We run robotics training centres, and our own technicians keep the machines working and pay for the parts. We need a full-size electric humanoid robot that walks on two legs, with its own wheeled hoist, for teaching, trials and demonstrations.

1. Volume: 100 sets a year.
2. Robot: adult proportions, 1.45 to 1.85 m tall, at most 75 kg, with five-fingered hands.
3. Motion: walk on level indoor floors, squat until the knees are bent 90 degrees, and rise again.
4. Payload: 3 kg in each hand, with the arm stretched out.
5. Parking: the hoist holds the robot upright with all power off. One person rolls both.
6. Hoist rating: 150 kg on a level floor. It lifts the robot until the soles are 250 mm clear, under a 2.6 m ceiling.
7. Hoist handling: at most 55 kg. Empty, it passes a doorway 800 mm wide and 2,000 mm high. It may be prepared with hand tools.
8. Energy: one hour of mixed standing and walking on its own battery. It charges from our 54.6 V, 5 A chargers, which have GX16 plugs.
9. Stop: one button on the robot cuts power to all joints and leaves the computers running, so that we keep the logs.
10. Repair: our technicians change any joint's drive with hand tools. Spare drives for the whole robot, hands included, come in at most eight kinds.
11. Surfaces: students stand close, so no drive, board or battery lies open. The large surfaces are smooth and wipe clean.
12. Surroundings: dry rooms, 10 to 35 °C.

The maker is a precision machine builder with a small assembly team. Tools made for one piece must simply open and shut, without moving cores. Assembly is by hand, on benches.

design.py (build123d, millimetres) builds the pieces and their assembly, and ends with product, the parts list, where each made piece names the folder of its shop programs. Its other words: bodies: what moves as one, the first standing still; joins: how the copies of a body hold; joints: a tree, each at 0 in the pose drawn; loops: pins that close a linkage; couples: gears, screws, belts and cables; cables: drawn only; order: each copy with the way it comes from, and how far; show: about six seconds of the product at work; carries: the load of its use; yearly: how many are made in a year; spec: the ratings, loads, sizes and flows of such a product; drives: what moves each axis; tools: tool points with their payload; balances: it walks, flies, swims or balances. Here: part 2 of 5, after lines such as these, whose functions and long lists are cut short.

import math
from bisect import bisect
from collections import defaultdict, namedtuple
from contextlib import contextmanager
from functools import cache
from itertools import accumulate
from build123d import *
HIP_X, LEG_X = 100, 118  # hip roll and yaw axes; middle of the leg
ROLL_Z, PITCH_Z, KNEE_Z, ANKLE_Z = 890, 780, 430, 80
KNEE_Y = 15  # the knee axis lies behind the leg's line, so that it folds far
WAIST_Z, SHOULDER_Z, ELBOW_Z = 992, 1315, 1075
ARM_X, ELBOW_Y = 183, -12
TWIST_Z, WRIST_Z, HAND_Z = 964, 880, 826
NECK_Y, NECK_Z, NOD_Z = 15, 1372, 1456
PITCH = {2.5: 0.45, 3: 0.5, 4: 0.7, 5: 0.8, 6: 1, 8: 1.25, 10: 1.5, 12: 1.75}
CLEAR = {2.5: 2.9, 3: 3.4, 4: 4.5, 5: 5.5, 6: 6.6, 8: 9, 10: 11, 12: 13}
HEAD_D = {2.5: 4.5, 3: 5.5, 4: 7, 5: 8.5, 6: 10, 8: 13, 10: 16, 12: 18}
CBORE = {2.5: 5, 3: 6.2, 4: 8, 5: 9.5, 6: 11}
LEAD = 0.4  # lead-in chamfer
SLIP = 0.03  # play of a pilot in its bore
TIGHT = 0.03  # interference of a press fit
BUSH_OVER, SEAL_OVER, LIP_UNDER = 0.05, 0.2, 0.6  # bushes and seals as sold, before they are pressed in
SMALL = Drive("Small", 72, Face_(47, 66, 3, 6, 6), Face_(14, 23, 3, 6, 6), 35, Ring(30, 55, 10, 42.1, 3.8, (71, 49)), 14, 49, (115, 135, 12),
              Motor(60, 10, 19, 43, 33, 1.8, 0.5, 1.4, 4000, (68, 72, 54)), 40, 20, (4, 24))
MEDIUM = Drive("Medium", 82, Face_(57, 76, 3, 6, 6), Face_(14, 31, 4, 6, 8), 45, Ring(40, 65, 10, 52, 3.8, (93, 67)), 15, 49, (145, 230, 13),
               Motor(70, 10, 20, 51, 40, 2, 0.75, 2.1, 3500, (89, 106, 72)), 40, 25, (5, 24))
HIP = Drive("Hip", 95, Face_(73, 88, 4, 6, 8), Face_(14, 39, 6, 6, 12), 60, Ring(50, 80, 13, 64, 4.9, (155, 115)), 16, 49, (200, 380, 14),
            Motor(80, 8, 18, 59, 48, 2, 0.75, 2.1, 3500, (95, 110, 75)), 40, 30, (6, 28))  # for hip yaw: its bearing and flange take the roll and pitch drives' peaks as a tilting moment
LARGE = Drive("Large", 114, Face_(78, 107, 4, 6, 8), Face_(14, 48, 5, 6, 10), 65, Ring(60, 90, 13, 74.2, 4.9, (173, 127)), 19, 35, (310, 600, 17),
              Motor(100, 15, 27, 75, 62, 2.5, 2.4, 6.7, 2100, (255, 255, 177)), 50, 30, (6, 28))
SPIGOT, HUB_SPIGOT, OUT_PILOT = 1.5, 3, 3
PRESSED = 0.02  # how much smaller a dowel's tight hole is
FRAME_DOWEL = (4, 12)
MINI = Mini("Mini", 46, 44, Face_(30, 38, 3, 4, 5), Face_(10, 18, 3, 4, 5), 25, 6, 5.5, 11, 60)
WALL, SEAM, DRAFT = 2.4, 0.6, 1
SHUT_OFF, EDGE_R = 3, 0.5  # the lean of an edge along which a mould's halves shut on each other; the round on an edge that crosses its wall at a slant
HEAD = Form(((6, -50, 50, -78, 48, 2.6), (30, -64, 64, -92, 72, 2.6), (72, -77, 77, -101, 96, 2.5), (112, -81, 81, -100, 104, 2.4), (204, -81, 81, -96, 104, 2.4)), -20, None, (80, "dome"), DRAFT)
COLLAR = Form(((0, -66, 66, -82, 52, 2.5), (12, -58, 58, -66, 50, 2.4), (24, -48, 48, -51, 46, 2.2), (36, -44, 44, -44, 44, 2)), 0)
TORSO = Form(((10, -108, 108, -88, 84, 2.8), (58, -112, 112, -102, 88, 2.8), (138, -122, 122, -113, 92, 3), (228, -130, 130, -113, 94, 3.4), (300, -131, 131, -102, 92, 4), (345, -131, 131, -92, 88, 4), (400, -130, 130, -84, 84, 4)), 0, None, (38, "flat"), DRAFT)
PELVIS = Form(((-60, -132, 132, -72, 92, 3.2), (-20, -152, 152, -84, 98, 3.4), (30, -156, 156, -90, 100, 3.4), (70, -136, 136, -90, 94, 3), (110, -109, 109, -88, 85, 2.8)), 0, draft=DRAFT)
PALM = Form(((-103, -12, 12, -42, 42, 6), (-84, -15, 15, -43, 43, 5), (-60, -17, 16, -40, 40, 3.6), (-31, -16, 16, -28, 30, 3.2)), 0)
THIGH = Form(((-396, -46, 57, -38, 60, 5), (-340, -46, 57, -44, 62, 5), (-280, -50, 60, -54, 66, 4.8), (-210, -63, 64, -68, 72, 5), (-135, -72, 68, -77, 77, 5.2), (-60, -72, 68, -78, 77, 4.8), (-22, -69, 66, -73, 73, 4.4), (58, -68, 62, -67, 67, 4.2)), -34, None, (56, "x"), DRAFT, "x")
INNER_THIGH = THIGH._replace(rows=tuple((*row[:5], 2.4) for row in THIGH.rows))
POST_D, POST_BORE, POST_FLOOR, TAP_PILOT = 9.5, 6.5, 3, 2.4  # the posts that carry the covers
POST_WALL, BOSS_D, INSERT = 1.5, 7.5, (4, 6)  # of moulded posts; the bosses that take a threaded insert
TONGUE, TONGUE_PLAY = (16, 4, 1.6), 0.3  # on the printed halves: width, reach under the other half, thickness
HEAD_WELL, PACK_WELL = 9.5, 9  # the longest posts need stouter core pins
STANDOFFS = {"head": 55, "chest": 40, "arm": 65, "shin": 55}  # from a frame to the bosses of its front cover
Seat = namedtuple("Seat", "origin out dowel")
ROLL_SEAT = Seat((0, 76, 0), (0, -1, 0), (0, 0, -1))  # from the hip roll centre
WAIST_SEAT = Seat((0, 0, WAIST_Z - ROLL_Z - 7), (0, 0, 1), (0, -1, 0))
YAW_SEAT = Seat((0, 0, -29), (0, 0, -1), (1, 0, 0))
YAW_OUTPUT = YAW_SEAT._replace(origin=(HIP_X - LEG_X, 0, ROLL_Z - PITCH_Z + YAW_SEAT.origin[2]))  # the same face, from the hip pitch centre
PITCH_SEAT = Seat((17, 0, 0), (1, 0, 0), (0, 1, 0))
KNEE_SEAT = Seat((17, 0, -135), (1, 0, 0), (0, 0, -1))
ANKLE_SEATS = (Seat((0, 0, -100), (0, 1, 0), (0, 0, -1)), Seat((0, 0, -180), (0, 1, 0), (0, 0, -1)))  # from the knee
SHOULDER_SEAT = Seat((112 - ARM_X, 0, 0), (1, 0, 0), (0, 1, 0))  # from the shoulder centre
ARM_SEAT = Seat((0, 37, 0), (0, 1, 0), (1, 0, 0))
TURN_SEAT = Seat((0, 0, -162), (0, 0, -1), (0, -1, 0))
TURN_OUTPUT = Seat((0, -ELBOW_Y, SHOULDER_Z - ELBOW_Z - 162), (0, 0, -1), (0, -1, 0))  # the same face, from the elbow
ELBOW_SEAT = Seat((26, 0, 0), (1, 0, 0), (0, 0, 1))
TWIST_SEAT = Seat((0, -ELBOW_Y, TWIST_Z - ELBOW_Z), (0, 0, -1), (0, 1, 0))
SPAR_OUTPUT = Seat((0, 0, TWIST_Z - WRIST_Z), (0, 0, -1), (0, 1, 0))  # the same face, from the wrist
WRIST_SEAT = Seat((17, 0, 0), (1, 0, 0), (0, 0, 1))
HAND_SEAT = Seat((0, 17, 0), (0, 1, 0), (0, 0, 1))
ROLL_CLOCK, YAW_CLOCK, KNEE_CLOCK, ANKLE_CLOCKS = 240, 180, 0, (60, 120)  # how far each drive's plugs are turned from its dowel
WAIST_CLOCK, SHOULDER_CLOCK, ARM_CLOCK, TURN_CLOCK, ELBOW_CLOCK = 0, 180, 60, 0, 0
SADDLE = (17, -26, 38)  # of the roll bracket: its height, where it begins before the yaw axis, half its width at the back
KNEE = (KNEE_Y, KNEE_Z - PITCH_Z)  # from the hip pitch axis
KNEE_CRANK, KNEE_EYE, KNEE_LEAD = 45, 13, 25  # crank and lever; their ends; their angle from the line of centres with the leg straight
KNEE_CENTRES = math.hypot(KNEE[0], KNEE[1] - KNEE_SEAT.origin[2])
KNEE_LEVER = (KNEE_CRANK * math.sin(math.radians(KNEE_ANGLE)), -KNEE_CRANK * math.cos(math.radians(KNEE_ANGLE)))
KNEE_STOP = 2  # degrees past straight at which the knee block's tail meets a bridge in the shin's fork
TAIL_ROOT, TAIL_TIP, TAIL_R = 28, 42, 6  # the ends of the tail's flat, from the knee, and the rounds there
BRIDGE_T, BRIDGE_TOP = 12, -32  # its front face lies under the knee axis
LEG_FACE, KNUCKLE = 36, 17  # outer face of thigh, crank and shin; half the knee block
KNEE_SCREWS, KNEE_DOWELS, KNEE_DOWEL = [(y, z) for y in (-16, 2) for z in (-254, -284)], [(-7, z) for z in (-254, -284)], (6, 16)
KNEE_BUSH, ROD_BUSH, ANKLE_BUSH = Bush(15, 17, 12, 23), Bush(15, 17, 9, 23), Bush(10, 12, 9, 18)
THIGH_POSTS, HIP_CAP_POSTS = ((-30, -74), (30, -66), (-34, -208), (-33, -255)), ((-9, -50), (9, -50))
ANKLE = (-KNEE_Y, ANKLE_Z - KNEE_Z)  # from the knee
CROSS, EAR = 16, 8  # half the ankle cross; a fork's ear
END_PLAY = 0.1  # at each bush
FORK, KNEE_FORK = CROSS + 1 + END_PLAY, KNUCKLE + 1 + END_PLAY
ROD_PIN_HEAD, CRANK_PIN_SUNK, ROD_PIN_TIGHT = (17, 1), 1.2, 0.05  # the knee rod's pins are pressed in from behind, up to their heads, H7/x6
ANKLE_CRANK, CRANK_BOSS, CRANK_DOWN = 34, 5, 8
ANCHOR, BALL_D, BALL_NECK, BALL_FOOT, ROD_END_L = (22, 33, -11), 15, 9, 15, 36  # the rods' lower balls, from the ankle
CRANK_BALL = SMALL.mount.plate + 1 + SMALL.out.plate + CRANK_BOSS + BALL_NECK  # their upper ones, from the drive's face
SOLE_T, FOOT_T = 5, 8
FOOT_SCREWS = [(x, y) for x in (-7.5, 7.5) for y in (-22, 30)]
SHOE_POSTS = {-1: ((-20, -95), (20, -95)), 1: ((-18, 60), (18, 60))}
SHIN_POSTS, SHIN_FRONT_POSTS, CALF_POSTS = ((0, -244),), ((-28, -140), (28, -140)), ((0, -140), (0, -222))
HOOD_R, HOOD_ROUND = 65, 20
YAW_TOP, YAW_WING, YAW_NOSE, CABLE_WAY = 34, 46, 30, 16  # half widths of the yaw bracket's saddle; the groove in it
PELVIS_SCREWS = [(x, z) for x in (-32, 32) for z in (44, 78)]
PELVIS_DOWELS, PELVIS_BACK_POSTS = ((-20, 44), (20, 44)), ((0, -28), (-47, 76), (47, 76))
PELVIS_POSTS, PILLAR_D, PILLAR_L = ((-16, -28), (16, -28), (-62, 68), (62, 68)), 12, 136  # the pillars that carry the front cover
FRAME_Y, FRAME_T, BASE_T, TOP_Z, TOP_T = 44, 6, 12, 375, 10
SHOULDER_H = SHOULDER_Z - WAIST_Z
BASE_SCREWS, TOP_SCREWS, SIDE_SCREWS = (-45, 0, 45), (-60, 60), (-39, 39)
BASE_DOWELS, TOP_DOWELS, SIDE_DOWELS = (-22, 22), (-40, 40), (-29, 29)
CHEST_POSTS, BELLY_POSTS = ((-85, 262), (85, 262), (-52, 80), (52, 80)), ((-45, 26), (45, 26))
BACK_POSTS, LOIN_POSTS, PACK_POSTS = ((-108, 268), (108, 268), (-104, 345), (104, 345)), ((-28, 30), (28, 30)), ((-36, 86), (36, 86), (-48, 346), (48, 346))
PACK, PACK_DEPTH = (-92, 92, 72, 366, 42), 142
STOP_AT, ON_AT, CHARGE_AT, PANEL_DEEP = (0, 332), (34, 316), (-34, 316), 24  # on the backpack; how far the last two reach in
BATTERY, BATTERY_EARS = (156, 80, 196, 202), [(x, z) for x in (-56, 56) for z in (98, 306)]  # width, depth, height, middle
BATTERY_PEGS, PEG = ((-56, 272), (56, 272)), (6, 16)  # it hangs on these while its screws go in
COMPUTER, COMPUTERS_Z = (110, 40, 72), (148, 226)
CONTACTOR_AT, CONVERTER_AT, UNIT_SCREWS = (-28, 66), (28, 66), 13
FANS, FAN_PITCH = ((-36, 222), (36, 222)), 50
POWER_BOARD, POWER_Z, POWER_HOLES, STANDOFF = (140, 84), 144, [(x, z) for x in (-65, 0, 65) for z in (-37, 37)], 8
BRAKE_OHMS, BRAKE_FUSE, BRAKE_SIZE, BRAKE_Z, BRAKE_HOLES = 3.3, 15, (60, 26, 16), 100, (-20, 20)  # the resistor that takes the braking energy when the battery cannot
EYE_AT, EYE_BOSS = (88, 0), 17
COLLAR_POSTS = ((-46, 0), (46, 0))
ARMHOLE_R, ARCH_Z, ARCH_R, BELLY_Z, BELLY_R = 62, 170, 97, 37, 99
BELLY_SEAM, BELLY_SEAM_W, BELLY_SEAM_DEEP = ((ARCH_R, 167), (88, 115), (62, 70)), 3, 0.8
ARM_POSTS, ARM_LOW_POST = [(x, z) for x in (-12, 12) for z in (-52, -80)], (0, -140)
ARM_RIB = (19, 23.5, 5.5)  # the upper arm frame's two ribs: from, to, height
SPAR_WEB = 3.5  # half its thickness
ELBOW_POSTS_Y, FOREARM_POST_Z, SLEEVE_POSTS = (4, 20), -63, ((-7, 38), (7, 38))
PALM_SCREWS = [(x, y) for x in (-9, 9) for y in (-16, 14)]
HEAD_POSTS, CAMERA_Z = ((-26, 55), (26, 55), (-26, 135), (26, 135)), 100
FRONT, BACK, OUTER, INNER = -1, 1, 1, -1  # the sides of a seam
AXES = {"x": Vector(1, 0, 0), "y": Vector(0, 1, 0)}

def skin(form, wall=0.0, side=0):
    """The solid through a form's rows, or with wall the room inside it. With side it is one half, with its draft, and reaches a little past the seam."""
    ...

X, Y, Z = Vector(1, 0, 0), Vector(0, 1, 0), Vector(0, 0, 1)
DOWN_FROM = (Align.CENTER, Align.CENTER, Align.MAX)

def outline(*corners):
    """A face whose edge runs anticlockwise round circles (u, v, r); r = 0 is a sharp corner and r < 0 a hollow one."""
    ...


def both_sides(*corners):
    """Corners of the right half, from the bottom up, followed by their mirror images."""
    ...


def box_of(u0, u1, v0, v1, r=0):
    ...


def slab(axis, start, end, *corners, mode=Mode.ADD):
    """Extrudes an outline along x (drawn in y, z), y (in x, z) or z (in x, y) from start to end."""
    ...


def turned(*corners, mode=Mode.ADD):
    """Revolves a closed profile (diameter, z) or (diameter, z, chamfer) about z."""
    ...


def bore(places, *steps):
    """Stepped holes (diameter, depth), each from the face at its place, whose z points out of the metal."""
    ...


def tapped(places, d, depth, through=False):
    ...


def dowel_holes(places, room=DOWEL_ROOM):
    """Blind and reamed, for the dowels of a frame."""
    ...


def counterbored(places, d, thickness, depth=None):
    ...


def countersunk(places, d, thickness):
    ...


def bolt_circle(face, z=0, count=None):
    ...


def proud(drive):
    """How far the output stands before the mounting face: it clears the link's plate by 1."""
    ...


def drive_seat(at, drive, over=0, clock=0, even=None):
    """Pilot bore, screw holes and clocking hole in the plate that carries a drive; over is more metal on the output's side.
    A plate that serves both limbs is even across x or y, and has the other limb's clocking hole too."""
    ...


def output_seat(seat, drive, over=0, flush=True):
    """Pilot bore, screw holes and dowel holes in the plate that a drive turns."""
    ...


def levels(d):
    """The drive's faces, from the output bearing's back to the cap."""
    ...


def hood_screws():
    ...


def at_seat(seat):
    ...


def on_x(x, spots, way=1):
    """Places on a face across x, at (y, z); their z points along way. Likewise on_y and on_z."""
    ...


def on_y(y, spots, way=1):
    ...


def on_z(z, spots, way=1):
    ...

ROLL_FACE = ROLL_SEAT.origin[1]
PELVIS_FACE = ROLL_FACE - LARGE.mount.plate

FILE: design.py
@cache
def make_pillar():
    with BuildPart() as pillar:
        turned((0, 0), (PILLAR_D, 0, LEAD), (PILLAR_D, PILLAR_L, LEAD), (0, PILLAR_L))
        tapped(on_z(0, [(0, 0)], -1), 3, 7)
        tapped(on_z(PILLAR_L, [(0, 0)]), 5, 14)
    return pillar.part


SENSOR_SCREWS = [(x, 78) for x in (-10, 10)]


@cache
def make_waist_bracket():
    """A cup for the waist drive, with a flange that goes on the pelvis plate."""
    face = WAIST_SEAT.origin[2]
    with BuildPart() as bracket:
        slab("z", 64, face + MEDIUM.mount.plate, *both_sides((20, -30, 22), (27, 0, 20), (42, PELVIS_FACE - 3, 3)))
        slab("z", 36, 64, *box_of(-41, 41, 46, PELVIS_FACE, 3))
        slab("z", 64, face, (0, 0, MEDIUM.od / 2 + 1), mode=Mode.SUBTRACT)
        drive_seat(at_seat(WAIST_SEAT), MEDIUM, clock=WAIST_CLOCK)
        tapped(on_y(PELVIS_FACE, PELVIS_SCREWS), 5, 10)
        dowel_holes(on_y(PELVIS_FACE, PELVIS_DOWELS), SLIP)
        tapped(on_y(-52, SENSOR_SCREWS, -1), 3, 6)
    return bracket.part


@cache
def make_roll_bracket():
    """From the hip roll output to the seat of the yaw drive; a saddle round the drive's back and sides carries the leg's moment past the lower two of the six screws."""
    face, out = YAW_SEAT.origin[2], ROLL_FACE - proud(LARGE)
    front = out - LARGE.out.plate
    with BuildPart() as bracket:
        slab("z", face - HIP.mount.plate, face + SADDLE[0], *both_sides((0, 0, HIP.od / 2 + 4), (SADDLE[2], front, 0), (SADDLE[2], out, 0)))
        slab("z", face, 0, (0, 0, HIP.od / 2 + 0.5), mode=Mode.SUBTRACT)
        slab("z", face, 0, *box_of(-HIP.od, HIP.od, -HIP.od, SADDLE[1]), mode=Mode.SUBTRACT)
        slab("y", front, out, *both_sides((34, face, 0), (0, 0, 34)))
        output_seat(at_seat(ROLL_SEAT), LARGE)
        bore([at_seat(ROLL_SEAT) * p for p in bolt_circle(LARGE.out, ROLL_FACE - SADDLE[1])], (CBORE[LARGE.out.screw], front - SADDLE[1]))
        bore(on_y(front, [(0, -LARGE.out.pcd / 2)]), (LARGE.dowel[0], front - SADDLE[1]))
        drive_seat(at_seat(YAW_SEAT), HIP, clock=YAW_CLOCK, even="x")
    return bracket.part


@cache
def make_yaw_bracket():
    """From the hip yaw output to the seat of the pitch drive; a saddle over that drive's back braces the corner."""
    top, face, axis = YAW_OUTPUT.origin[2] - proud(HIP), PITCH_SEAT.origin[0], YAW_OUTPUT.origin[0]
    outer, arch_r, seat = face + LARGE.mount.plate, LARGE.od / 2 + 1, at_seat(YAW_OUTPUT)
    profile = both_sides((0, 0, 60), (YAW_TOP, top, 0))
    with BuildPart() as bracket:
        slab("z", 0, top, (face - 6, -YAW_WING - 4, -6), (face, -arch_r, 0), (outer, -arch_r, 0), (outer, arch_r, 0), (face, arch_r, 0), (face - 6, YAW_WING + 4, -6), (axis, 0, YAW_NOSE))
        slab("x", axis - YAW_NOSE, face, *profile, mode=Mode.INTERSECT)
        slab("x", axis - YAW_NOSE, face, (0, 0, arch_r), mode=Mode.SUBTRACT)
        slab("x", face, outer, *profile)
        output_seat(seat, HIP, top - HIP.out.plate - arch_r + 6)
        slab("x", axis - YAW_NOSE, axis, *box_of(-CABLE_WAY / 2, CABLE_WAY / 2, 0, top - OUT_PILOT - 4, CABLE_WAY / 2 - 0.5), mode=Mode.SUBTRACT)
        drive_seat(at_seat(PITCH_SEAT), LARGE, even="y")
    return bracket.part


@cache
def make_thigh_frame():
    inner, z = PITCH_SEAT.origin[0], KNEE_SEAT.origin[2]
    with BuildPart() as frame:
        slab("x", inner, LEG_FACE, (0, 0, 36), (0, z, 63), (-20, -290, 10), (6, -290, 10), (0, z, 63))
        slab("x", inner, inner + proud(LARGE), (0, 0, 62), (-42, -46, 19), mode=Mode.SUBTRACT)  # clears the yaw bracket
        slab("x", inner + LARGE.mount.plate, LEG_FACE, (0, z, 58.5), mode=Mode.SUBTRACT)  # the crank swings here
        slab("x", inner + 8, LEG_FACE, (-20, -210, 6), (-17, -286, 7), (3, -286, 7), (30, -210, 6), mode=Mode.SUBTRACT)
        output_seat(at_seat(PITCH_SEAT), LARGE)
        drive_seat(at_seat(KNEE_SEAT), LARGE, clock=KNEE_CLOCK)
        bore(on_x(inner + 8, KNEE_SCREWS), (CLEAR[5], 8))
        bore(on_x(inner + 8, KNEE_DOWELS), (KNEE_DOWEL[0] + SLIP, 8))
        tapped(on_x(LEG_FACE, THIGH_POSTS), 3, 7)
        tapped(on_x(LEG_FACE, HIP_CAP_POSTS), 3, LARGE.out.plate, through=True)
    return frame.part


@cache
def make_knee_block():
    """Drawn from the hip pitch axis; tapped from both sides, so that it serves both legs. Its tail keeps a limp knee from folding backwards."""
    tip, root = (Vector(KNEE) + Vector(p).rotate(Axis.Z, -KNEE_STOP) for p in ((-TAIL_R, -TAIL_TIP), (TAIL_R, -TAIL_ROOT)))
    with BuildPart() as block:
        slab("x", -KNUCKLE, KNUCKLE, (*KNEE, 21), (30, -300, -16), (6, -250, 6), (-20, -250, 6), (-20, -292, 6), (tip.X, tip.Y, TAIL_R), (root.X, root.Y, -TAIL_R))
        slab("x", -KNUCKLE, KNUCKLE, *box_of(-19, 5, -276, -262, 6), mode=Mode.SUBTRACT)
        slab("x", -KNUCKLE, KNUCKLE, (-1, -310, 8), mode=Mode.SUBTRACT)
        bore(on_x(KNUCKLE, [KNEE]), (KNEE_BUSH.od, 2 * KNUCKLE))
        bore(on_x(KNUCKLE, KNEE_DOWELS), (KNEE_DOWEL[0] - PRESSED, 2 * KNUCKLE))
        for s in (1, -1):
            bore(on_x(s * KNUCKLE, KNEE_SCREWS, s), (5, 13), (5 - PITCH[5], KNUCKLE))
    return block.part


def crank(drive, reach, eye):
    """Lies on a drive's output, z = 0 on the drive's face, and points along x."""
    with BuildPart() as lever:
        slab("z", proud(drive), proud(drive) + drive.out.plate, (0, 0, drive.flange_d / 2), (reach, 0, eye))
        output_seat(Location(), drive)
    return lever.part


@cache
def make_knee_crank():
    with BuildPart() as lever:
        add(crank(LARGE, KNEE_CRANK, KNEE_EYE))
        bore(on_z(proud(LARGE), [(KNEE_CRANK, 0)], -1), (ROD_PIN_HEAD[0] + 1, CRANK_PIN_SUNK), (ROD_BUSH.bore, LARGE.out.plate))
    return lever.part


@cache
def make_ankle_crank():
    top = CRANK_BALL - BALL_NECK
    with BuildPart() as lever:
        add(crank(SMALL, ANKLE_CRANK, BALL_FOOT / 2 + 1))
        slab("z", top - CRANK_BOSS, top, (ANKLE_CRANK, 0, BALL_FOOT / 2))
        tapped([Pos(ANKLE_CRANK, 0, top)], 6, top - proud(SMALL), through=True)
    return lever.part


@cache
def make_knee_rod():
    """Waisted to pass the thigh cover, and of steel, so that it doesn't buckle at the end of a squat."""
    with BuildPart() as rod:
        slab("z", 0, EAR, (0, 0, KNEE_EYE), (28, -37, -30), (KNEE_CENTRES - 28, -37, -30), (KNEE_CENTRES, 0, KNEE_EYE), (KNEE_CENTRES - 28, 37, -30), (28, 37, -30))
        bore(on_z(EAR, [(0, 0), (KNEE_CENTRES, 0)]), (ROD_BUSH.od, EAR))
    return rod.part


KNEE_PIN_SEAT = 29
KNEE_PIN_D, KNEE_PIN_L = KNEE_BUSH.bore - SLIP, 2 * (KNEE_PIN_SEAT + END_PLAY)


@cache
def make_knee_pin(to_grind=0):
    """Its head's seat is z = 0; a screw and washer seat on its far end, and don't pinch the ears."""
    d, length = KNEE_PIN_D + to_grind, KNEE_PIN_L
    with BuildPart() as pin:
        turned((0, 4), (20, 4, LEAD), (20, 0), (d, 0), (d, -length, 0.8 + to_grind / 2), (0, -length))
        tapped(on_z(-length, [(0, 0)], -1), 6, 13)
    return pin.part


ROD_PIN_SEATS = {"Crank pin": LARGE.out.plate - CRANK_PIN_SUNK, "Shin pin": LEG_FACE - KNEE_FORK}
PIVOT_L = EAR + 1 + 2 * END_PLAY


@cache
def make_rod_pin(seat, to_grind=0):
    """Tight over seat, up to z = 0; the knee rod's bush runs on the rest, and a screw and washer seat on its end."""
    (head, thick), tight, running = ROD_PIN_HEAD, ROD_BUSH.bore + ROD_PIN_TIGHT + to_grind, ROD_BUSH.bore - SLIP + to_grind
    with BuildPart() as pin:
        turned((0, -seat - thick), (head, -seat - thick, LEAD / 2), (head, -seat), (tight, -seat), (tight, -LEAD), (running, 0), (running, PIVOT_L, 0.6 + to_grind / 2), (0, PIVOT_L))
        tapped(on_z(PIVOT_L, [(0, 0)]), 6, 12)
    return pin.part


KNEE_ROOT, ANKLE_ROOT, ROOT_R = -54, ANKLE[1] + 32, 6  # of the shin's two forks


@cache
def make_shin_frame():
    """A channel: the knee's ears above, both ankle drives on its back, the ankle's fork below."""
    back, front, half = SMALL.mount.plate, -27, 41.5
    with BuildPart() as frame:
        slab("x", -half, half, (0, 0, 19), (front + 10, -40, 10), (front + 10, -310, 10), (*ANKLE, 10.5), (ANKLE[0] + 27, -326, -20), (back - 20, -250, 20), (back + 8, -61, -8), (*KNEE_LEVER, KNEE_EYE))
        slab("y", -40, 40, *both_sides((FORK + EAR, -370, 0), (FORK + EAR + 30, -300, -30), (half - 30, -215, 30), (half - 20, -88, 20), (LEG_FACE + 20, -56, -20), (LEG_FACE, 30, 0)), mode=Mode.INTERSECT)
        for start, end in ((-40, 0), (BRIDGE_T, 40)):
            slab("y", start, end, *box_of(-KNEE_FORK, KNEE_FORK, KNEE_ROOT, 40, ROOT_R), mode=Mode.SUBTRACT)  # its round corners stay under the pin's head
        slab("y", 0, BRIDGE_T, *box_of(-KNEE_FORK, KNEE_FORK, BRIDGE_TOP, 40, ROOT_R), mode=Mode.SUBTRACT)  # leaves the knee's stop
        slab("y", -40, 40, *box_of(-FORK, FORK, -380, ANKLE_ROOT, ROOT_R), mode=Mode.SUBTRACT)
        slab("y", front, 0, *both_sides((17, -262, 6), (25.5, -214, 12), (25.5, -92, 12), (0, -100, 37.5)), mode=Mode.SUBTRACT)
        for seat, clock in zip(ANKLE_SEATS, ANKLE_CLOCKS):
            drive_seat(at_seat(seat), SMALL, clock=clock, even="x")
        for s in (1, -1):
            bore(on_x(s * LEG_FACE, [(0, 0)], s), (21, LEG_FACE - KNEE_PIN_SEAT), (KNEE_BUSH.bore, LEG_FACE - KNUCKLE))
            bore(on_x(s * LEG_FACE, [KNEE_LEVER], s), (ROD_BUSH.bore, LEG_FACE - KNEE_FORK))
            bore(on_x(s * (FORK + EAR), [ANKLE], s), (ANKLE_BUSH.od, EAR))
        bore(on_y(back, SHIN_POSTS + SHIN_FRONT_POSTS), (CLEAR[3], back))
        tapped(on_y(back, CALF_POSTS), 3, back, through=True)
        slab("y", front, back, (0, -292, 14), mode=Mode.SUBTRACT)
    return frame.part


@cache
def make_ankle_cross():
    """The roll pin is pressed through it; the pitch pivots are screwed into its round arms."""
    with BuildPart() as cross:
        slab("x", -CROSS, CROSS, (0, 0, 8.5))
        slab("x", -9, 9, *box_of(-CROSS, CROSS, -9, 9))
        bore(on_y(CROSS, [(0, 0)]), (ANKLE_BUSH.bore - TIGHT - PRESSED, 2 * CROSS))
        for s in (1, -1):
            tapped(on_x(s * CROSS, [(0, 0)], s), 8, CROSS, through=True)
    return cross.part


FOOT_TOP = SOLE_T + FOOT_T - ANKLE_Z


@cache
def make_ankle_bracket():
    """Stands on the foot plate: a fork for the roll axis, and a heel lug for the two rods."""
    lug = ANCHOR[0] - BALL_NECK
    with BuildPart() as bracket:
        slab("x", -lug, lug, (-FORK - EAR, FOOT_TOP, 0), (38, FOOT_TOP, 0), (ANCHOR[1], ANCHOR[2], BALL_FOOT / 2), (FORK + EAR, 12, 0), (FORK, 12, 0),
             (FORK - 6, -16, -6), (6 - FORK, -16, -6), (-FORK, 12, 0), (-FORK - EAR, 12, 0))
        slab("y", -40, 50, *both_sides((lug, FOOT_TOP, 0), (lug, ANCHOR[2] + BALL_FOOT / 2, 0), (0, 0, ANKLE_BUSH.flange / 2)), mode=Mode.INTERSECT)
        slab("x", -lug, lug, *box_of(-14, 20, -59, -31, 8), mode=Mode.SUBTRACT)
        bore(on_y(-FORK - EAR, [(0, 0)], -1), (ANKLE_BUSH.od, 2 * (FORK + EAR) + 1), (4, 2 * FORK + 4 * EAR))  # a drift reaches the roll pin from behind
        tapped(on_x(lug, [ANCHOR[1:]]), 6, 2 * lug, through=True)
        tapped(on_z(FOOT_TOP, FOOT_SCREWS, -1), 5, 11)
    return bracket.part


@cache
def make_foot_plate():
    with BuildPart() as plate:
        slab("z", FOOT_TOP - FOOT_T, FOOT_TOP, *both_sides((4, -122, 35), (16, -10, 30), (10, 42, 31)))
        slab("z", FOOT_TOP - FOOT_T / 2, FOOT_TOP, *both_sides((0, -124, 21), (20, -114, 8)), mode=Mode.SUBTRACT)  # only the toe is lightened
        counterbored(on_z(FOOT_TOP - FOOT_T, FOOT_SCREWS, -1), 5, FOOT_T)
        tapped(on_z(FOOT_TOP, SHOE_POSTS[-1] + SHOE_POSTS[1]), 3, FOOT_T, through=True)
    return plate.part


@cache
def make_sole():
    with BuildPart() as sole:
        slab("z", 0, SOLE_T, *both_sides((4, -128, 40), (21, -12, 30), (13, 48, 34)))
    return sole.part


def ankle_pin(k):
    """Where the upper (0) or lower (1) crank's ball lies with the foot square, from the knee."""
    a = math.radians(CRANK_DOWN)
    return Vector((1, -1)[k] * ANKLE_CRANK * math.cos(a), CRANK_BALL, ANKLE_SEATS[k].origin[2] - ANKLE_CRANK * math.sin(a))


def rod_centres(k):
    return round((ankle_pin(k) - Vector((1, -1)[k] * ANCHOR[0], ANCHOR[1] - KNEE_Y, ANKLE[1] + ANCHOR[2])).length)


ROD_START = 24  # from a ball's centre to the end of the tie rod


@cache
def make_tie_rod(k):
    length = rod_centres(k) - 2 * ROD_START
    with BuildPart() as rod:
        turned((0, 0), (10, 0, LEAD), (10, length, LEAD), (0, length))
        tapped(on_z(0, [(0, 0)], -1) + on_z(length, [(0, 0)]), 6, 16)
    return rod.part


@cache
def make_rod_end_eye():
    """The ball's bolt lies along x, the shank along z."""
    with BuildPart() as eye:
        slab("x", -3, 3, (0, 0, 10.5))
        turned((0, 8.5), (7.5, 8.5), (7.5, 14), (6, 15), (6, ROD_END_L, 0.6), (0, ROD_END_L))
        Sphere(BALL_D / 2 + 0.02, mode=Mode.SUBTRACT)
    return eye.part


@cache
def make_rod_end_ball():
    """With its two spacers; the one toward -z flares to a wide foot, which takes the bending off the screw."""
    with BuildPart() as ball:
        Sphere(BALL_D / 2)
        turned((0, -BALL_NECK), (BALL_FOOT, -BALL_NECK), (BALL_FOOT, 0.8 - BALL_NECK), (8.4, -6.2), (8.4, 7.4), (HEAD_D[6], BALL_NECK - 0.8), (HEAD_D[6], BALL_NECK), (0, BALL_NECK))
        Cylinder(3.05, 2 * BALL_NECK, mode=Mode.SUBTRACT)
    return ball.part


@cache
def make_nut(d, flats, height):
    with BuildPart() as nut:
        with BuildSketch():
            RegularPolygon(flats / 2, 6, major_radius=False)
            Circle(d / 2, mode=Mode.SUBTRACT)
        extrude(amount=height)
    return nut.part


@cache
def make_button_screw(d, length):
    with BuildPart() as screw:
        turned((0, -length), (d, -length, 0.1 * d), (d, 0), (1.75 * d, 0), (1.75 * d, 0.08 * d), (1.4 * d, 0.35 * d), (0.75 * d, 0.55 * d), (0, 0.55 * d))
        with BuildSketch(Plane.XY.offset(0.55 * d)):
            RegularPolygon(d / 3.2, 6, major_radius=False)
        extrude(amount=-0.35 * d, mode=Mode.SUBTRACT)
    return screw.part


@cache
def make_tapping_screw(length):
    with BuildPart() as screw:
        turned((0, -length), (0.6, -length), (2.9, 2.3 - length), (2.9, 0), (5.5, 0), (5.5, 1.4), (3.6, 2.4), (0, 2.4))
        for a in (0, 90):
            with Locations(Pos(0, 0, 2.4) * Rot(0, 0, a)):
                Box(3, 0.7, 1.3, align=DOWN_FROM, mode=Mode.SUBTRACT)
    return screw.part


@cache
def make_pivot_screw(d):
    """A low-head shoulder screw; its shoulder's seat is z = 0."""
    stud, length = d - 2, d / 2 + 4
    with BuildPart() as screw:
        turned((0, -length), (stud, -length, 0.8), (stud, 0), (d - 0.04, 0), (d - 0.04, PIVOT_L), (d + 6, PIVOT_L), (d + 6, PIVOT_L + 3, 0.4), (0, PIVOT_L + 3))
        with BuildSketch(Plane.XY.offset(PIVOT_L + 3)):
            RegularPolygon(d / 4, 6, major_radius=False)
        extrude(amount=-4, mode=Mode.SUBTRACT)
    return screw.part


@cache
def make_bush(size):
    d, od, length, flange = size
    with BuildPart() as bush:
        turned((d, 0), (flange, 0), (flange, 1), (od + BUSH_OVER, 1), (od + BUSH_OVER, length, 0.3), (d, length))
    return bush.part


@cache
def make_torso_base():
    with BuildPart() as base:
        slab("z", 0, BASE_T, *box_of(-56, 56, -FRAME_Y, FRAME_Y, 4))
        output_seat(Pos(0, 0, ROLL_Z - WAIST_Z) * at_seat(WAIST_SEAT), MEDIUM, BASE_T - MEDIUM.out.plate)
        for s in (1, -1):
            slab("z", 0, BASE_T, *box_of(*sorted((s * 30, s * 48)), -22, 22, 8), mode=Mode.SUBTRACT)
            tapped(on_y(s * FRAME_Y, [(x, BASE_T / 2) for x in BASE_SCREWS], s), 4, 12)
            dowel_holes(on_y(s * FRAME_Y, [(x, BASE_T / 2) for x in BASE_DOWELS], s))
    return base.part


SIDE_X = ARM_X + SHOULDER_SEAT.origin[0] + 1  # the middle of a shoulder plate
FRAME_SCREWS, FRAME_DOWELS = ([(x, BASE_T / 2) for x in base] + [(s * SIDE_X, SHOULDER_H + z) for s in (1, -1) for z in side] + [(x, TOP_Z + TOP_T / 2) for x in top]
                              for base, side, top in ((BASE_SCREWS, SIDE_SCREWS, TOP_SCREWS), (BASE_DOWELS, SIDE_DOWELS, TOP_DOWELS)))
COMPUTER_SCREWS = [[(x, z + h) for x in (-42, 42) for h in (-26, 26)] for z in COMPUTERS_Z]
SMALL_UNIT_SCREWS = [[(x + s * UNIT_SCREWS, z) for s in (1, -1)] for x, z in (CONTACTOR_AT, CONVERTER_AT)]
FAN_SCREWS = [[(x + s * FAN_PITCH / 2, z + t * FAN_PITCH / 2) for s in (1, -1) for t in (1, -1)] for x, z in FANS]
POWER_SCREWS, BRAKE_SCREWS = [(x, POWER_Z + z) for x, z in POWER_HOLES], [(x, BRAKE_Z) for x in BRAKE_HOLES]


def torso_plate(y):
    slab("y", y, y + FRAME_T, *both_sides((54, 6, 6), (104, 62, -40), (98, 256, 20), (110, 364, 8), (92, TOP_Z + TOP_T - 6, 6)))
    bore(on_y(y + FRAME_T, FRAME_SCREWS), (CLEAR[4], FRAME_T))
    bore(on_y(y + FRAME_T, FRAME_DOWELS), (FRAME_DOWEL[0] - PRESSED, FRAME_T))


@cache
def make_front_plate():
    y = -FRAME_Y - FRAME_T
    with BuildPart() as plate:
        torso_plate(y)
        for window in (box_of(-44, 44, 40, 86, 12), box_of(-36, 36, 122, 170, 12), box_of(-88, 88, 282, 360, 20), *([(x, z, 28.5)] for x, z in FANS)):
            slab("y", y, -FRAME_Y, *window, mode=Mode.SUBTRACT)
        bore(on_y(-FRAME_Y, (*CHEST_POSTS, *BELLY_POSTS, *BRAKE_SCREWS)), (CLEAR[3], FRAME_T))
        tapped(on_y(y, sum(FAN_SCREWS, POWER_SCREWS), -1), 3, FRAME_T, through=True)
    return plate.part


@cache
def make_back_plate():
    y = FRAME_Y + FRAME_T
    with BuildPart() as plate:
        torso_plate(FRAME_Y)
        for window in (box_of(-9, 9, 50, 98, 8), *(box_of(-30, 30, z - 28, z + 28, 12) for z in COMPUTERS_Z), box_of(-34, 34, 282, 360, 14), box_of(64, 94, 290, 356, 12), box_of(-94, -64, 290, 356, 12)):
            slab("y", FRAME_Y, y, *window, mode=Mode.SUBTRACT)
        bore(on_y(y, CHEST_POSTS[:2] + BELLY_POSTS), (9, FRAME_T))  # a driver reaches the chest's screws through these
        bore(on_y(y, CHEST_POSTS[2:]), (6.5, FRAME_T))
        countersunk(on_y(y, sum(COMPUTER_SCREWS + SMALL_UNIT_SCREWS, [])), 3, FRAME_T)
        tapped(on_y(y, BACK_POSTS + LOIN_POSTS + PACK_POSTS), 3, FRAME_T, through=True)
        tapped(on_y(y, BATTERY_EARS), 4, FRAME_T, through=True)
        bore(on_y(y, BATTERY_PEGS), (PEG[0] - PRESSED, FRAME_T))
    return plate.part


@cache
def make_shoulder_plate():
    """Drawn from the shoulder centre."""
    face = SHOULDER_SEAT.origin[0]
    with BuildPart() as plate:
        slab("x", face - 4, face + MEDIUM.mount.plate, *box_of(-FRAME_Y, FRAME_Y, -46, 46, 2))
        slab("x", face - 4, face, (0, 0, MEDIUM.od / 2 + 0.5), mode=Mode.SUBTRACT)
        drive_seat(at_seat(SHOULDER_SEAT), MEDIUM, clock=SHOULDER_CLOCK, even="y")
        for s in (1, -1):
            tapped(on_y(s * FRAME_Y, [(SIDE_X - ARM_X, z) for z in SIDE_SCREWS], s), 4, 12)
            dowel_holes(on_y(s * FRAME_Y, [(SIDE_X - ARM_X, z) for z in SIDE_DOWELS], s))
    return plate.part


NECK_SEAT = Seat((0, NECK_Y, NECK_Z - WAIST_Z), (0, 0, 1), (0, -1, 0))
EYES = [(s * EYE_AT[0], EYE_AT[1]) for s in (1, -1)]
COLLAR_SCREWS = [(x, y + NECK_Y) for x, y in COLLAR_POSTS]


@cache
def make_top_plate():
    top = TOP_Z + TOP_T
    with BuildPart() as plate:
        slab("z", TOP_Z, top, *box_of(-102, 102, -FRAME_Y, FRAME_Y, 10))
        for x, y in EYES:
            slab("z", top, top + EYE_BOSS, (x, y, 11))
            slab("z", TOP_Z, top, *box_of(*sorted((x * 0.35, x * 0.8)), -28, -4, 8), mode=Mode.SUBTRACT)
        slab("z", TOP_Z, NECK_SEAT.origin[2], (0, NECK_Y, MINI.od / 2 + 1), mode=Mode.SUBTRACT)
        drive_seat(at_seat(NECK_SEAT), MINI)
        tapped(on_z(top + EYE_BOSS, EYES), 8, 16)
        tapped(on_z(top, COLLAR_SCREWS), 3, TOP_T, through=True)
        for s in (1, -1):
            tapped(on_y(s * FRAME_Y, [(x, TOP_Z + TOP_T / 2) for x in TOP_SCREWS], s), 4, 12)
            dowel_holes(on_y(s * FRAME_Y, [(x, TOP_Z + TOP_T / 2) for x in TOP_DOWELS], s))
    return plate.part


@cache
def make_shoulder_bracket():
    """From the shoulder pitch output round the back of the arm to the roll drive's output."""
    side, back = SHOULDER_SEAT.origin[0] + proud(MEDIUM), ARM_SEAT.origin[1] + proud(MEDIUM)
    t = MEDIUM.out.plate
    with BuildPart() as bracket:
        slab("x", side, side + t, (0, 0, 24), (back + t, -24, 0), (back + t, 24, 0))
        slab("y", back, back + t, (0, 0, 24), (side + t, 24, 0), (side + t, -24, 0))
        output_seat(at_seat(SHOULDER_SEAT), MEDIUM)
        output_seat(at_seat(ARM_SEAT), MEDIUM)
    return bracket.part

@cache
def make_upper_arm_frame():
    """Carries the shoulder roll drive above and the yaw drive below."""
    face, shelf = ARM_SEAT.origin[1], TURN_SEAT.origin[2]
    with BuildPart() as frame:
        slab("y", face, face + MEDIUM.mount.plate, *both_sides((ARM_RIB[1], shelf, 0), (ARM_RIB[1] + 30, -57, -30), (0, 0, 43)))
        slab("z", shelf - SMALL.mount.plate, shelf, *both_sides((0, 0, 38), (ARM_RIB[1] + 7, face, -7), (ARM_RIB[1], face + MEDIUM.mount.plate, 0)))
        for s in (1, -1):
            slab("y", face - ARM_RIB[2], face, *box_of(*sorted((s * ARM_RIB[0], s * ARM_RIB[1])), shelf + 21, -38))
        drive_seat(at_seat(ARM_SEAT), MEDIUM, clock=ARM_CLOCK, even="x")
        drive_seat(at_seat(TURN_SEAT), SMALL, clock=TURN_CLOCK, even="x")
        bore(on_y(face + MEDIUM.mount.plate, ARM_POSTS), (CLEAR[3], MEDIUM.mount.plate))
        tapped(on_y(face + MEDIUM.mount.plate, [ARM_LOW_POST]), 3, MEDIUM.mount.plate, through=True)
    return frame.part


ELBOW_TOP, ELBOW_END = TURN_OUTPUT.origin[2] - proud(SMALL), -24
ELBOW_PLATE = ((0, 0, 38), (39, ELBOW_TOP - 8, -7), (32, ELBOW_TOP, 0), (-8, ELBOW_TOP, 0), (-15, ELBOW_TOP - 8, -7))
ELBOW_POSTS = [(y, ELBOW_TOP - 4) for y in ELBOW_POSTS_Y]


@cache
def make_elbow_bracket():
    face = ELBOW_SEAT.origin[0]
    with BuildPart() as bracket:
        slab("x", face, face + SMALL.mount.plate, *ELBOW_PLATE)
        slab("z", ELBOW_TOP - 8, ELBOW_TOP, (face, -8, 0), (face, 32, 0), (ELBOW_END + 6, 26, 6), (ELBOW_END + 6, -2, 6))
        output_seat(at_seat(TURN_OUTPUT), SMALL, 2, flush=False)
        drive_seat(at_seat(ELBOW_SEAT), SMALL, clock=ELBOW_CLOCK)
        tapped(on_x(ELBOW_END, ELBOW_POSTS, -1), 3, 6)
    return bracket.part


TWIST_BACK = TWIST_SEAT.origin[2] + MINI.length
TWIST_SCREWS = [at_seat(TWIST_SEAT) * p * Rot(180, 0, 0) for p in bolt_circle(MINI.mount, -MINI.length)]
FOREARM_POSTS = [p for s in (1, -1) for p in on_y(-ELBOW_Y + s * 28, [(0, FOREARM_POST_Z)], s)]


@cache
def make_forearm_frame():
    """From the elbow's output to a boss that the twist actuator hangs under."""
    side, y, shelf = ELBOW_SEAT.origin[0] + proud(SMALL), -ELBOW_Y, -52
    with BuildPart() as frame:
        slab("x", side, side + SMALL.out.plate, (0, 0, 20), (y - 27, shelf + 1, -7), (y - 20, shelf, 0), (y + 20, shelf, 0), (y + 20, shelf + 6, 0))
        slab("z", shelf - 6, shelf, (0, y, 30.5), (side, y - 27, -7), (side + SMALL.out.plate, y - 20, 0), (side + SMALL.out.plate, y + 20, 0), (side, y + 27, -7))
        slab("z", TWIST_BACK, shelf - 6, *box_of(-26, 26, y - 28, y + 28, 20))
        slab("z", TWIST_BACK, shelf, (0, y, 13), mode=Mode.SUBTRACT)
        output_seat(at_seat(ELBOW_SEAT), SMALL)
        counterbored([p * Pos(0, 0, shelf - TWIST_BACK) for p in TWIST_SCREWS], 3, shelf - TWIST_BACK, shelf - TWIST_BACK - 5)
        tapped(FOREARM_POSTS, 3, 7)
    return frame.part


@cache
def make_spar():
    """Joins two miniature actuators at a right angle: in each lower forearm, and upside down in the neck."""
    top, face = SPAR_OUTPUT.origin[2] - proud(MINI), WRIST_SEAT.origin[0]
    with BuildPart() as spar:
        slab("x", face, face + MINI.mount.plate, (0, 0, 24), (15, top - MINI.out.plate, 0), (15, top, 0), (-15, top, 0), (-15, top - MINI.out.plate, 0))
        slab("z", top - MINI.out.plate, top, (face, -15, 0), (face, 15, 0), (0, 0, 15))
        slab("y", -SPAR_WEB, SPAR_WEB, (face, 31, 0), (face, 45, 0), (-7, 38, 7))
        output_seat(at_seat(SPAR_OUTPUT), MINI)
        drive_seat(at_seat(WRIST_SEAT), MINI)
        bore(on_y(SPAR_WEB, SLEEVE_POSTS), (CLEAR[3], 2 * SPAR_WEB))
    return spar.part


@cache
def make_wrist_link():
    side, face, low = WRIST_SEAT.origin[0] + proud(MINI), HAND_SEAT.origin[1], HAND_Z - WRIST_Z
    outer, back, top, r = side + MINI.out.plate, face + MINI.mount.plate, -25.5, MINI.od / 2 + 1
    with BuildPart() as link:
        slab("x", side, outer, (0, 0, 14), (-14, top, 0), (14, top, 0))
        slab("z", top - 4.5, top, (outer, -14, 0), (outer, back, 0), (-r, back, 0), (-r, face, 0), (14, -6, 8))
        slab("y", face, back, (0, low, r), (outer - 2.5, top - 10, -5.5), (outer, top - 4.5, 0), (outer, top, 0), (-r, top, 0))
        output_seat(at_seat(WRIST_SEAT), MINI)
        drive_seat(Pos(0, 0, low) * at_seat(HAND_SEAT), MINI)
    return link.part


PALM_TOP = PALM.rows[-1][0]


@cache
def make_hand_bracket():
    back = HAND_SEAT.origin[1] + proud(MINI)
    with BuildPart() as bracket:
        slab("y", back, back + MINI.out.plate, (0, 0, 14), (-14, PALM_TOP + 4, 0), (14, PALM_TOP + 4, 0))
        slab("z", PALM_TOP, PALM_TOP + 4, *both_sides((8, -18, 6), (14, back + MINI.out.plate, 0)))
        slab("z", PALM_TOP, PALM_TOP + 4, *box_of(-4, 4, -23, 0, 3.9), mode=Mode.SUBTRACT)  # the hand's cable passes here
        output_seat(at_seat(HAND_SEAT), MINI)
        bore(on_z(PALM_TOP + 4, PALM_SCREWS), (CLEAR[3], 4))
    return bracket.part


HEAD_SEAM = HEAD.seam
CAMERA_SCREWS = [(x, CAMERA_Z) for x in (-22.5, 22.5)]


@cache
def make_head_frame():
    side = -WRIST_SEAT.origin[0] - proud(MINI)
    with BuildPart() as frame:
        slab("x", side - MINI.out.plate, side, (0, 0, 14), (14, 34, 0), (-14, 34, 0))
        slab("z", 34, 40, (34, HEAD_SEAM - 3, 0), (34, HEAD_SEAM + 3, 0), (side, 14, 0), (side - MINI.out.plate, 14, 0), (-34, HEAD_SEAM + 3, 0), (-34, HEAD_SEAM - 3, 0))
        slab("y", HEAD_SEAM - 3, HEAD_SEAM + 3, *both_sides((34, 40, 0), (26, 135, 8)))
        slab("y", HEAD_SEAM - 3, HEAD_SEAM + 3, *box_of(-16, 16, 52, 128, 8), mode=Mode.SUBTRACT)
        output_seat(Rot(0, 180, 0) * at_seat(WRIST_SEAT), MINI)
        bore(on_y(HEAD_SEAM + 3, [*HEAD_POSTS, *CAMERA_SCREWS]), (CLEAR[3], 6))
    return frame.part


# ---------------------------------------------------------------- covers: the large glossy ones are moulded, the others printed
FAR = 400


@cache
def wall_of(form, side):
    wall = skin(form, 0, side).cut(skin(form, WALL, side))
    return wall.split(Plane(AXES[form.pull] * (form.seam + side * SEAM / 2), z_dir=AXES[form.pull] * side)) if side else wall


def shell(form, side=0):
    """The form as a wall; with side, only what lies on that side of its seam."""
    add(wall_of(form, side))


def through(axis, *corners, start=-FAR, end=FAR, keep=False):
    slab(axis, start, end, *corners, mode=Mode.INTERSECT if keep else Mode.SUBTRACT)


def window(axis, *corners, start, end, keep=False, draft=DRAFT):
    """An opening along the pull, at size at end; it opens with draft toward start, where the mould's core leaves."""
    grow = abs(end - start) * math.tan(math.radians(draft)) * (-1 if keep else 1)
    plane = {"x": Plane.YZ.offset, "y": lambda y: Plane.XZ.offset(-y)}[axis]
    ends = [plane(start) * outline(*((u, v, r + grow) for u, v, r in corners)), plane(end) * outline(*corners)]
    loft(ends, ruled=True, mode=Mode.INTERSECT if keep else Mode.SUBTRACT)


def leaning_end(form, side):
    """A moulded half's open lower end rises from the seam, so that the core's end shuts on the cavity at an angle."""
    near, far, low = form.seam - 2 * side, form.seam + (FAR - 2) * side, form.rows[0][0]
    through("x", (near, low, 0), (near, low - WALL, 0), (far, low - WALL, 0), (far, low + FAR * math.tan(math.radians(SHUT_OFF)), 0))


def blunt(cover, wedge=38, length=20):
    """Rounds the long edges at which the wall would run out in a wedge."""
    sides = defaultdict(list)
    for side in cover.faces():
        for rim in side.edges().filter_by(lambda e: e.length > length):
            sides[rim].append(side)
    angle = lambda rim, t: sides[rim][0].normal_at(rim @ t).get_angle(-sides[rim][-1].normal_at(rim @ t))
    fillet([rim for rim in sides if min(angle(rim, k / 10) for k in range(11)) < wedge], EDGE_R)


def tapers(places, d, start=0):
    return [Solid.make_cone(d / 2, d / 2 + 150 * math.tan(math.radians(DRAFT)), 150, Plane(p * Pos(0, 0, start))) for p in places]


def wells(places, d=POST_BORE):
    """The holes that the screws go down, from outside."""
    add(tapers(places, d, POST_FLOOR), mode=Mode.SUBTRACT)


def posts(inside, places, d=POST_D, well=POST_BORE):
    """Hollow posts from a frame's face out into the wall, whose middle is inside."""
    add([piece for post in tapers(places, d) for piece in post.intersect(inside).solids()])
    wells(places, well)
    bore([p * Pos(0, 0, POST_FLOOR) for p in places], (CLEAR[3], POST_FLOOR))


def bosses(inside, places, start=0):
    """Bosses that stand in from the wall and leave its outside whole. From a frame's face they take a tapping screw; from start, the end of a standoff, an insert."""
    add([piece for boss in tapers(places, BOSS_D, start) for piece in boss.intersect(inside).solids()])
    for p in places:
        mouth = p * Pos(0, 0, start) * Rot(180, 0, 0)
        high = max((mouth.position - point).dot(Plane(mouth).z_dir) for point, _ in inside.find_intersection_points(p.z_axis)) - WALL / 2
        seat, deep = INSERT[0] / 2, INSERT[1] + 0.3
        corners = ((seat, 0), (seat, deep), (seat - 0.2, deep), (seat - 0.5, max(high, deep + 0.5))) if start else ((TAP_PILOT / 2, 0), (TAP_PILOT / 2, 14))
        core = Face(Wire.make_polygon([(r, 0, -z) for r, z in ((0, 0), *corners, (0, corners[-1][1]))]))
        add(Solid.revolve(core, 360, Axis.Z).moved(mouth), mode=Mode.SUBTRACT)


def midwall(form, side=0):
    return skin(form, WALL / 2, side)


def tongues(form, side, fellow, heights, ways=(1, -1)):
    """Tabs that reach under the rim of the other half, whose form is fellow: they guide it on, and keep the seam flush."""
    (width, reach, thick), pull, room = TONGUE, AXES[form.pull], skin(fellow, WALL, -side)
    root, under = 2 * reach, -TONGUE_PLAY - thick
    corners = ((root, WALL / 2), (SEAM, WALL / 2), (SEAM, -TONGUE_PLAY), (1 - reach, -TONGUE_PLAY), (-reach, under + thick / 2), (-reach, under), (root, under))
    for way in ways:
        out = Z.cross(pull) * way
        for z in heights:
            rays = (Axis(pull * (form.seam - side * reach) + Z * (z + h), out) for h in (-width / 2, width / 2))
            low, high = (max((p for p, _ in room.find_intersection_points(ray)), key=out.dot) + pull * side * reach for ray in rays)
            wall = pull.cross(high - low).normalized()
            wall *= math.copysign(1, wall.dot(out))
            extrude(Face(Wire.make_polygon([low + pull * side * u + wall * v for u, v in corners])), amount=(high - low).length, dir=high - low)


HELMET_POSTS = on_y(HEAD_SEAM + 3, HEAD_POSTS)


@cache
def make_visor():
    with BuildPart() as visor:
        shell(HEAD, FRONT)
        leaning_end(HEAD, FRONT)
        bosses(midwall(HEAD, FRONT), on_y(HEAD_SEAM - 3, HEAD_POSTS, -1), STANDOFFS["head"])
    return visor.part


@cache
def make_helmet():
    with BuildPart() as helmet:
        shell(HEAD, BACK)
        leaning_end(HEAD, BACK)
        posts(midwall(HEAD, BACK), HELMET_POSTS, HEAD_WELL + 2 * POST_WALL, HEAD_WELL)
        for z in (72, 82, 92):  # the camera's warm air leaves here
            window("y", (-14, z, 1.75), (14, z, 1.75), start=70, end=110)
    return helmet.part


@cache
def make_collar():
    with BuildPart() as collar:
        shell(COLLAR)
        blunt(collar)
        posts(midwall(COLLAR), on_z(0, COLLAR_POSTS))
    return collar.part


TORSO_DEPTH = 116


def waist_line(side, gap=0):
    """Keeps what lies above the edge where the white chest meets the black waist, or with a gap what lies below it."""
    corners = both_sides((0, BELLY_Z + BELLY_R, BELLY_R), (155, 170, 9), (155, 2 * FAR, 9))
    grow = TORSO_DEPTH * math.tan(math.radians(SHUT_OFF))
    if gap:
        ends = [Plane.XZ.offset(-y) * outline(*((u, v, r + gap - by) for u, v, r in corners)) for y, by in ((0, grow), (side * TORSO_DEPTH, 0))]
        loft(ends, ruled=True, mode=Mode.SUBTRACT)
    else:
        window("y", *corners, start=0, end=side * TORSO_DEPTH, keep=True, draft=SHUT_OFF)


def shoulder_openings():
    armhole, tip = (0, SHOULDER_H, ARMHOLE_R), ARMHOLE_R / math.cos(math.radians(SHUT_OFF))  # its edge runs out straight to the seam
    for s in (1, -1):
        through("x", (0, SHOULDER_H - tip, 0), armhole, (0, SHOULDER_H + tip, 0), armhole, start=min(s * 104, s * FAR), end=max(s * 104, s * FAR))
    through("z", *both_sides((10, NECK_Y - 29, 56), (60, 0, 9), (18, NECK_Y + 8, 47)), start=TOP_Z - 4, end=2 * FAR)
    for x, y in EYES:
        through("z", (x, y, 13), start=TOP_Z, end=2 * FAR)


def pack_opening():
    window("y", *box_of(PACK[0] - 0.6, PACK[1] + 0.6, PACK[2] - 0.6, PACK[3] + 0.6, PACK[4] + 0.6), start=FRAME_Y, end=100)


def belly_seams():
    """Below the arch the seam runs on as two shallow grooves, which close the oval towards the cover's lower edge."""
    with BuildPart() as grooves:
        for y, width in ((-50, BELLY_SEAM_W - 1), (-TORSO_DEPTH, BELLY_SEAM_W + 2)):
            with BuildSketch(Plane.XZ.offset(-y)):
                with BuildLine():
                    line = ThreePointArc(*BELLY_SEAM)
                SlotArc(line, width)
        loft(ruled=True)
        mirror(about=Plane.YZ)
        add(skin(TORSO, BELLY_SEAM_DEEP, FRONT), mode=Mode.SUBTRACT)
    return grooves.part


@cache
def make_chest_cover():
    with BuildPart() as cover:
        shell(TORSO, FRONT)
        waist_line(FRONT)
        shoulder_openings()
        for y, width in ((-60, 7), (-TORSO_DEPTH, 5)):  # the arched seam is the fans' inlet
            with BuildSketch(Plane.XZ.offset(-y)):
                with BuildLine():
                    line = CenterArc((0, ARCH_Z), ARCH_R, 4, 172)
                SlotArc(line, width)
        loft(ruled=True, mode=Mode.SUBTRACT)
        add(belly_seams(), mode=Mode.SUBTRACT)
        bosses(midwall(TORSO, FRONT), on_y(-FRAME_Y - FRAME_T, CHEST_POSTS, -1), STANDOFFS["chest"])
    return cover.part


BACK_COVER_POSTS = on_y(FRAME_Y + FRAME_T, BACK_POSTS)


@cache
def make_back_cover():
    with BuildPart() as cover:
        shell(TORSO, BACK)
        waist_line(BACK)
        shoulder_openings()
        pack_opening()
        window("y", *box_of(-100, 100, 0, 156, 8), start=0, end=100)
        posts(midwall(TORSO, BACK), BACK_COVER_POSTS)
        tongues(TORSO, BACK, TORSO, (185, 245))
    return cover.part


@cache
def make_waist_cover(side):
    with BuildPart() as cover:
        shell(TORSO, side)
        waist_line(side, SEAM)
        blunt(cover)
        if side == FRONT:
            bosses(midwall(TORSO, side), on_y(-FRAME_Y - FRAME_T, BELLY_POSTS, -1))
        else:
            pack_opening()
            posts(midwall(TORSO, side), on_y(FRAME_Y + FRAME_T, LOIN_POSTS))
            tongues(TORSO, side, TORSO, (30, 110))
    return cover.part


PACK_RIM, BACKPACK_POSTS = FRAME_Y + FRAME_T + 2, on_y(FRAME_Y + FRAME_T, PACK_POSTS)


@cache
def pack_body(wall=0.0):
    """The backpack's outside, or with wall the room in it."""
    with BuildPart() as body:
        plan = Plane.XZ.offset(1 + wall - PACK_RIM) * outline(*((u, v, r - wall) for u, v, r in box_of(*PACK)))
        extrude(plan if plan.normal_at().Y > 0 else -plan, amount=PACK_DEPTH - PACK_RIM + 1, taper=DRAFT)
        fillet(body.faces().sort_by(Axis.Y)[-1].edges(), 16 - wall)
    return body.part


@cache
def make_backpack():
    """The battery's door, with the stop button, the on-off button and the charging socket."""
    with BuildPart() as pack:
        add(pack_body())
        add(pack_body(WALL), mode=Mode.SUBTRACT)
        through("y", *box_of(-FAR, FAR, -FAR, FAR), end=PACK_RIM)
        posts(pack_body(WALL / 2), BACKPACK_POSTS, PACK_WELL + 2 * POST_WALL, PACK_WELL)
        bore(on_y(PACK_DEPTH, [STOP_AT, ON_AT, CHARGE_AT]), (16.4, WALL))
        for z in range(132, 290, 16):  # air outlets
            through("y", (-48, z, 2), (48, z, 2), start=PACK_DEPTH - 5)
    return pack.part


PELVIS_COVER_POSTS, LEG_OPENING = on_y(ROLL_FACE, PELVIS_BACK_POSTS), {FRONT: 9, BACK: -34}
PELVIS_FLANK = (-50, 59)  # the front cover is open beside each hip: to this depth, and at the seam to this height


def pelvis_flanks():
    y, z = PELVIS_FLANK
    through("x", (0, -FAR, 0), (0, z, 0), (y, z + y * math.tan(math.radians(SHUT_OFF)), 0), (y, -FAR, 0))


def pelvis_rims():
    """The front cover's two open ends lean toward each other."""
    low, high, lean = PELVIS.rows[0][0] - 1, PELVIS.rows[-1][0] - SEAM / 2, FAR * math.tan(math.radians(SHUT_OFF))
    through("x", (2, low, 0), (2, high, 0), (2 - FAR, high - lean, 0), (2 - FAR, low + lean, 0), keep=True)


@cache
def make_pelvis_cover(side):
    with BuildPart() as cover:
        shell(PELVIS, side)
        for s in (1, -1):
            window("y", (s * HIP_X, 0, HOOD_R + 1), start=0, end=(102, PELVIS_FLANK[0])[side == FRONT])
            if side == BACK:
                window("y", *box_of(*sorted((s * 110, s * FAR)), -60, PELVIS_FLANK[1] - 2, 5), start=0, end=102)
            window("y", *box_of(*sorted((s * 36, s * FAR)), -FAR, LEG_OPENING[side], 26), start=0, end=side * 102)  # the thigh rises here
        if side == FRONT:
            pelvis_flanks()
            pelvis_rims()
            bosses(midwall(PELVIS, side), on_y(PELVIS_FACE, PELVIS_POSTS, -1), PILLAR_L)
        else:
            blunt(cover)
            posts(midwall(PELVIS, side), PELVIS_COVER_POSTS)
            tongues(PELVIS, side, PELVIS, (72, 98))
    return cover.part


HOOD_END, HOOD_RIM = levels(LARGE).cap - 10 - WALL, -0.5
ROLL_NOTCH = ("x", 9, 10, 16, 4)  # the leg's cable comes in here
HIP_NOTCH = ("y", YAW_NOSE, YAW_WING + 2, PITCH_SEAT.origin[0] - YAW_OUTPUT.origin[0] + YAW_NOSE + 3, 12)  # the yaw bracket passes here


@cache
def hood_body(wall=0.0):
    with BuildPart() as body:
        turned((0, wall), (2 * (HOOD_R - wall), wall), (2 * (HOOD_R - wall + HOOD_END * math.tan(math.radians(DRAFT))), HOOD_END + wall), (0, HOOD_END + wall))
        fillet(body.faces().sort_by(Axis.Z)[0].edges(), HOOD_ROUND - wall)
    return body.part


def hood_notch(axis, half, mouth, depth, r):
    through(axis, *both_sides((half - r, r - depth, r), (mouth, 0, 0)), start=36)


def hood(notch):
    """The black barrel over a large drive, in the drive's coordinates, with a notch in its rim."""
    with BuildPart() as barrel:
        add(hood_body())
        add(hood_body(WALL), mode=Mode.SUBTRACT)
        through("z", (0, 0, FAR), start=HOOD_RIM)
        posts(hood_body(WALL / 2), hood_screws())
        hood_notch(*notch)
    return barrel.part


@cache
def make_roll_hood():
    return hood(ROLL_NOTCH)


@cache
def make_hip_hood():
    return hood(HIP_NOTCH)


THIGH_SIDE, THIGH_COVER_POSTS = 72, on_x(LEG_FACE, THIGH_POSTS)
KNEE_EDGE = ((*KNEE, 35), (KNEE[0] + 26, KNEE[1] + 48, -10), (KNEE[0] + 88, KNEE[1] + 224, 5), (120, 100, 5), (-120, 100, 5), (-115, KNEE[1] + 54, 5), (-56, KNEE[1] + 8, -10))
HIP_CAP, HIP_EDGE = ((0, -6, 24), (0, -54, 17)), 34
KNEE_LANDS = {FRONT: (-335, (14, -369, 30)), BACK: (-200, (10, -247, 40))}  # above the knee both walls end square: their height past the seam, and the arc in which that edge runs out


def hip_sweep():
    """The cover's edge sweeps from the outside of the hip to the inside of the thigh."""
    through("y", (HIP_EDGE, 100, 0), (HIP_EDGE, -56, 0), (-42, -116, 0), (-42, -420, 0), (100, -420, 0), (100, 100, 0), keep=True)


def knee_lands():
    for side, (top, (x, z, r)) in KNEE_LANDS.items():
        through("y", (-42, top, 0), (-42, z - r, 0), (x, z, r), start=min(0, side * FAR), end=max(0, side * FAR))


@cache
def make_thigh_cover():
    with BuildPart() as cover:
        shell(THIGH, OUTER)
        window("x", *KNEE_EDGE, start=THIGH.seam, end=THIGH_SIDE, keep=True)
        knee_lands()
        hip_sweep()
        window("x", *HIP_CAP, start=40, end=THIGH_SIDE)
        posts(midwall(THIGH, OUTER), THIGH_COVER_POSTS)
    return cover.part


@cache
def make_hip_cap():
    """The black oval on the outside of the thigh."""
    with BuildPart() as cap:
        shell(THIGH, OUTER)
        through("x", *((y, z, r - SEAM / 2) for y, z, r in HIP_CAP), start=40, keep=True)
        posts(midwall(THIGH, OUTER), on_x(LEG_FACE, HIP_CAP_POSTS))
    return cap.part


INNER_THIGH_POSTS = [at_seat(KNEE_SEAT) * p for p in hood_screws()]


@cache
def make_inner_thigh_cover():
    with BuildPart() as cover:
        shell(INNER_THIGH, INNER)
        through("x", *((y, z, r - 2) for y, z, r in KNEE_EDGE), keep=True)
        through("x", (0, 0, HOOD_R + 2))
        through("y", (-100, -62, 0), (-58, -62, 0), (-34, -109, 0), (0, -109, 0), (0, 100, 0), (-100, 100, 0))
        blunt(cover)
        posts(midwall(INNER_THIGH, INNER), INNER_THIGH_POSTS)
        tongues(INNER_THIGH, INNER, THIGH, (-125, -190))
        tongues(INNER_THIGH, INNER, THIGH, (-270,), (FRONT,))
    return cover.part


SHIN_COVER_POSTS, CALF_COVER_POSTS = on_y(SMALL.mount.plate, SHIN_POSTS), on_y(SMALL.mount.plate, CALF_POSTS)


def shin_reliefs(side):
    through("x", (-90, 22, 0), (-60, -4, 0), (-32, -46, 12), (28, -67, 0), (60, -128, 0), (60, 22, 0))  # the knee's V, and room to fold
    if side == BACK:
        through("x", (-20, -350, 0), (60, -350, 0), (60, -242, 0), (-4, -320, 0), (-20, -323, 0))  # the heel and its rods rise here
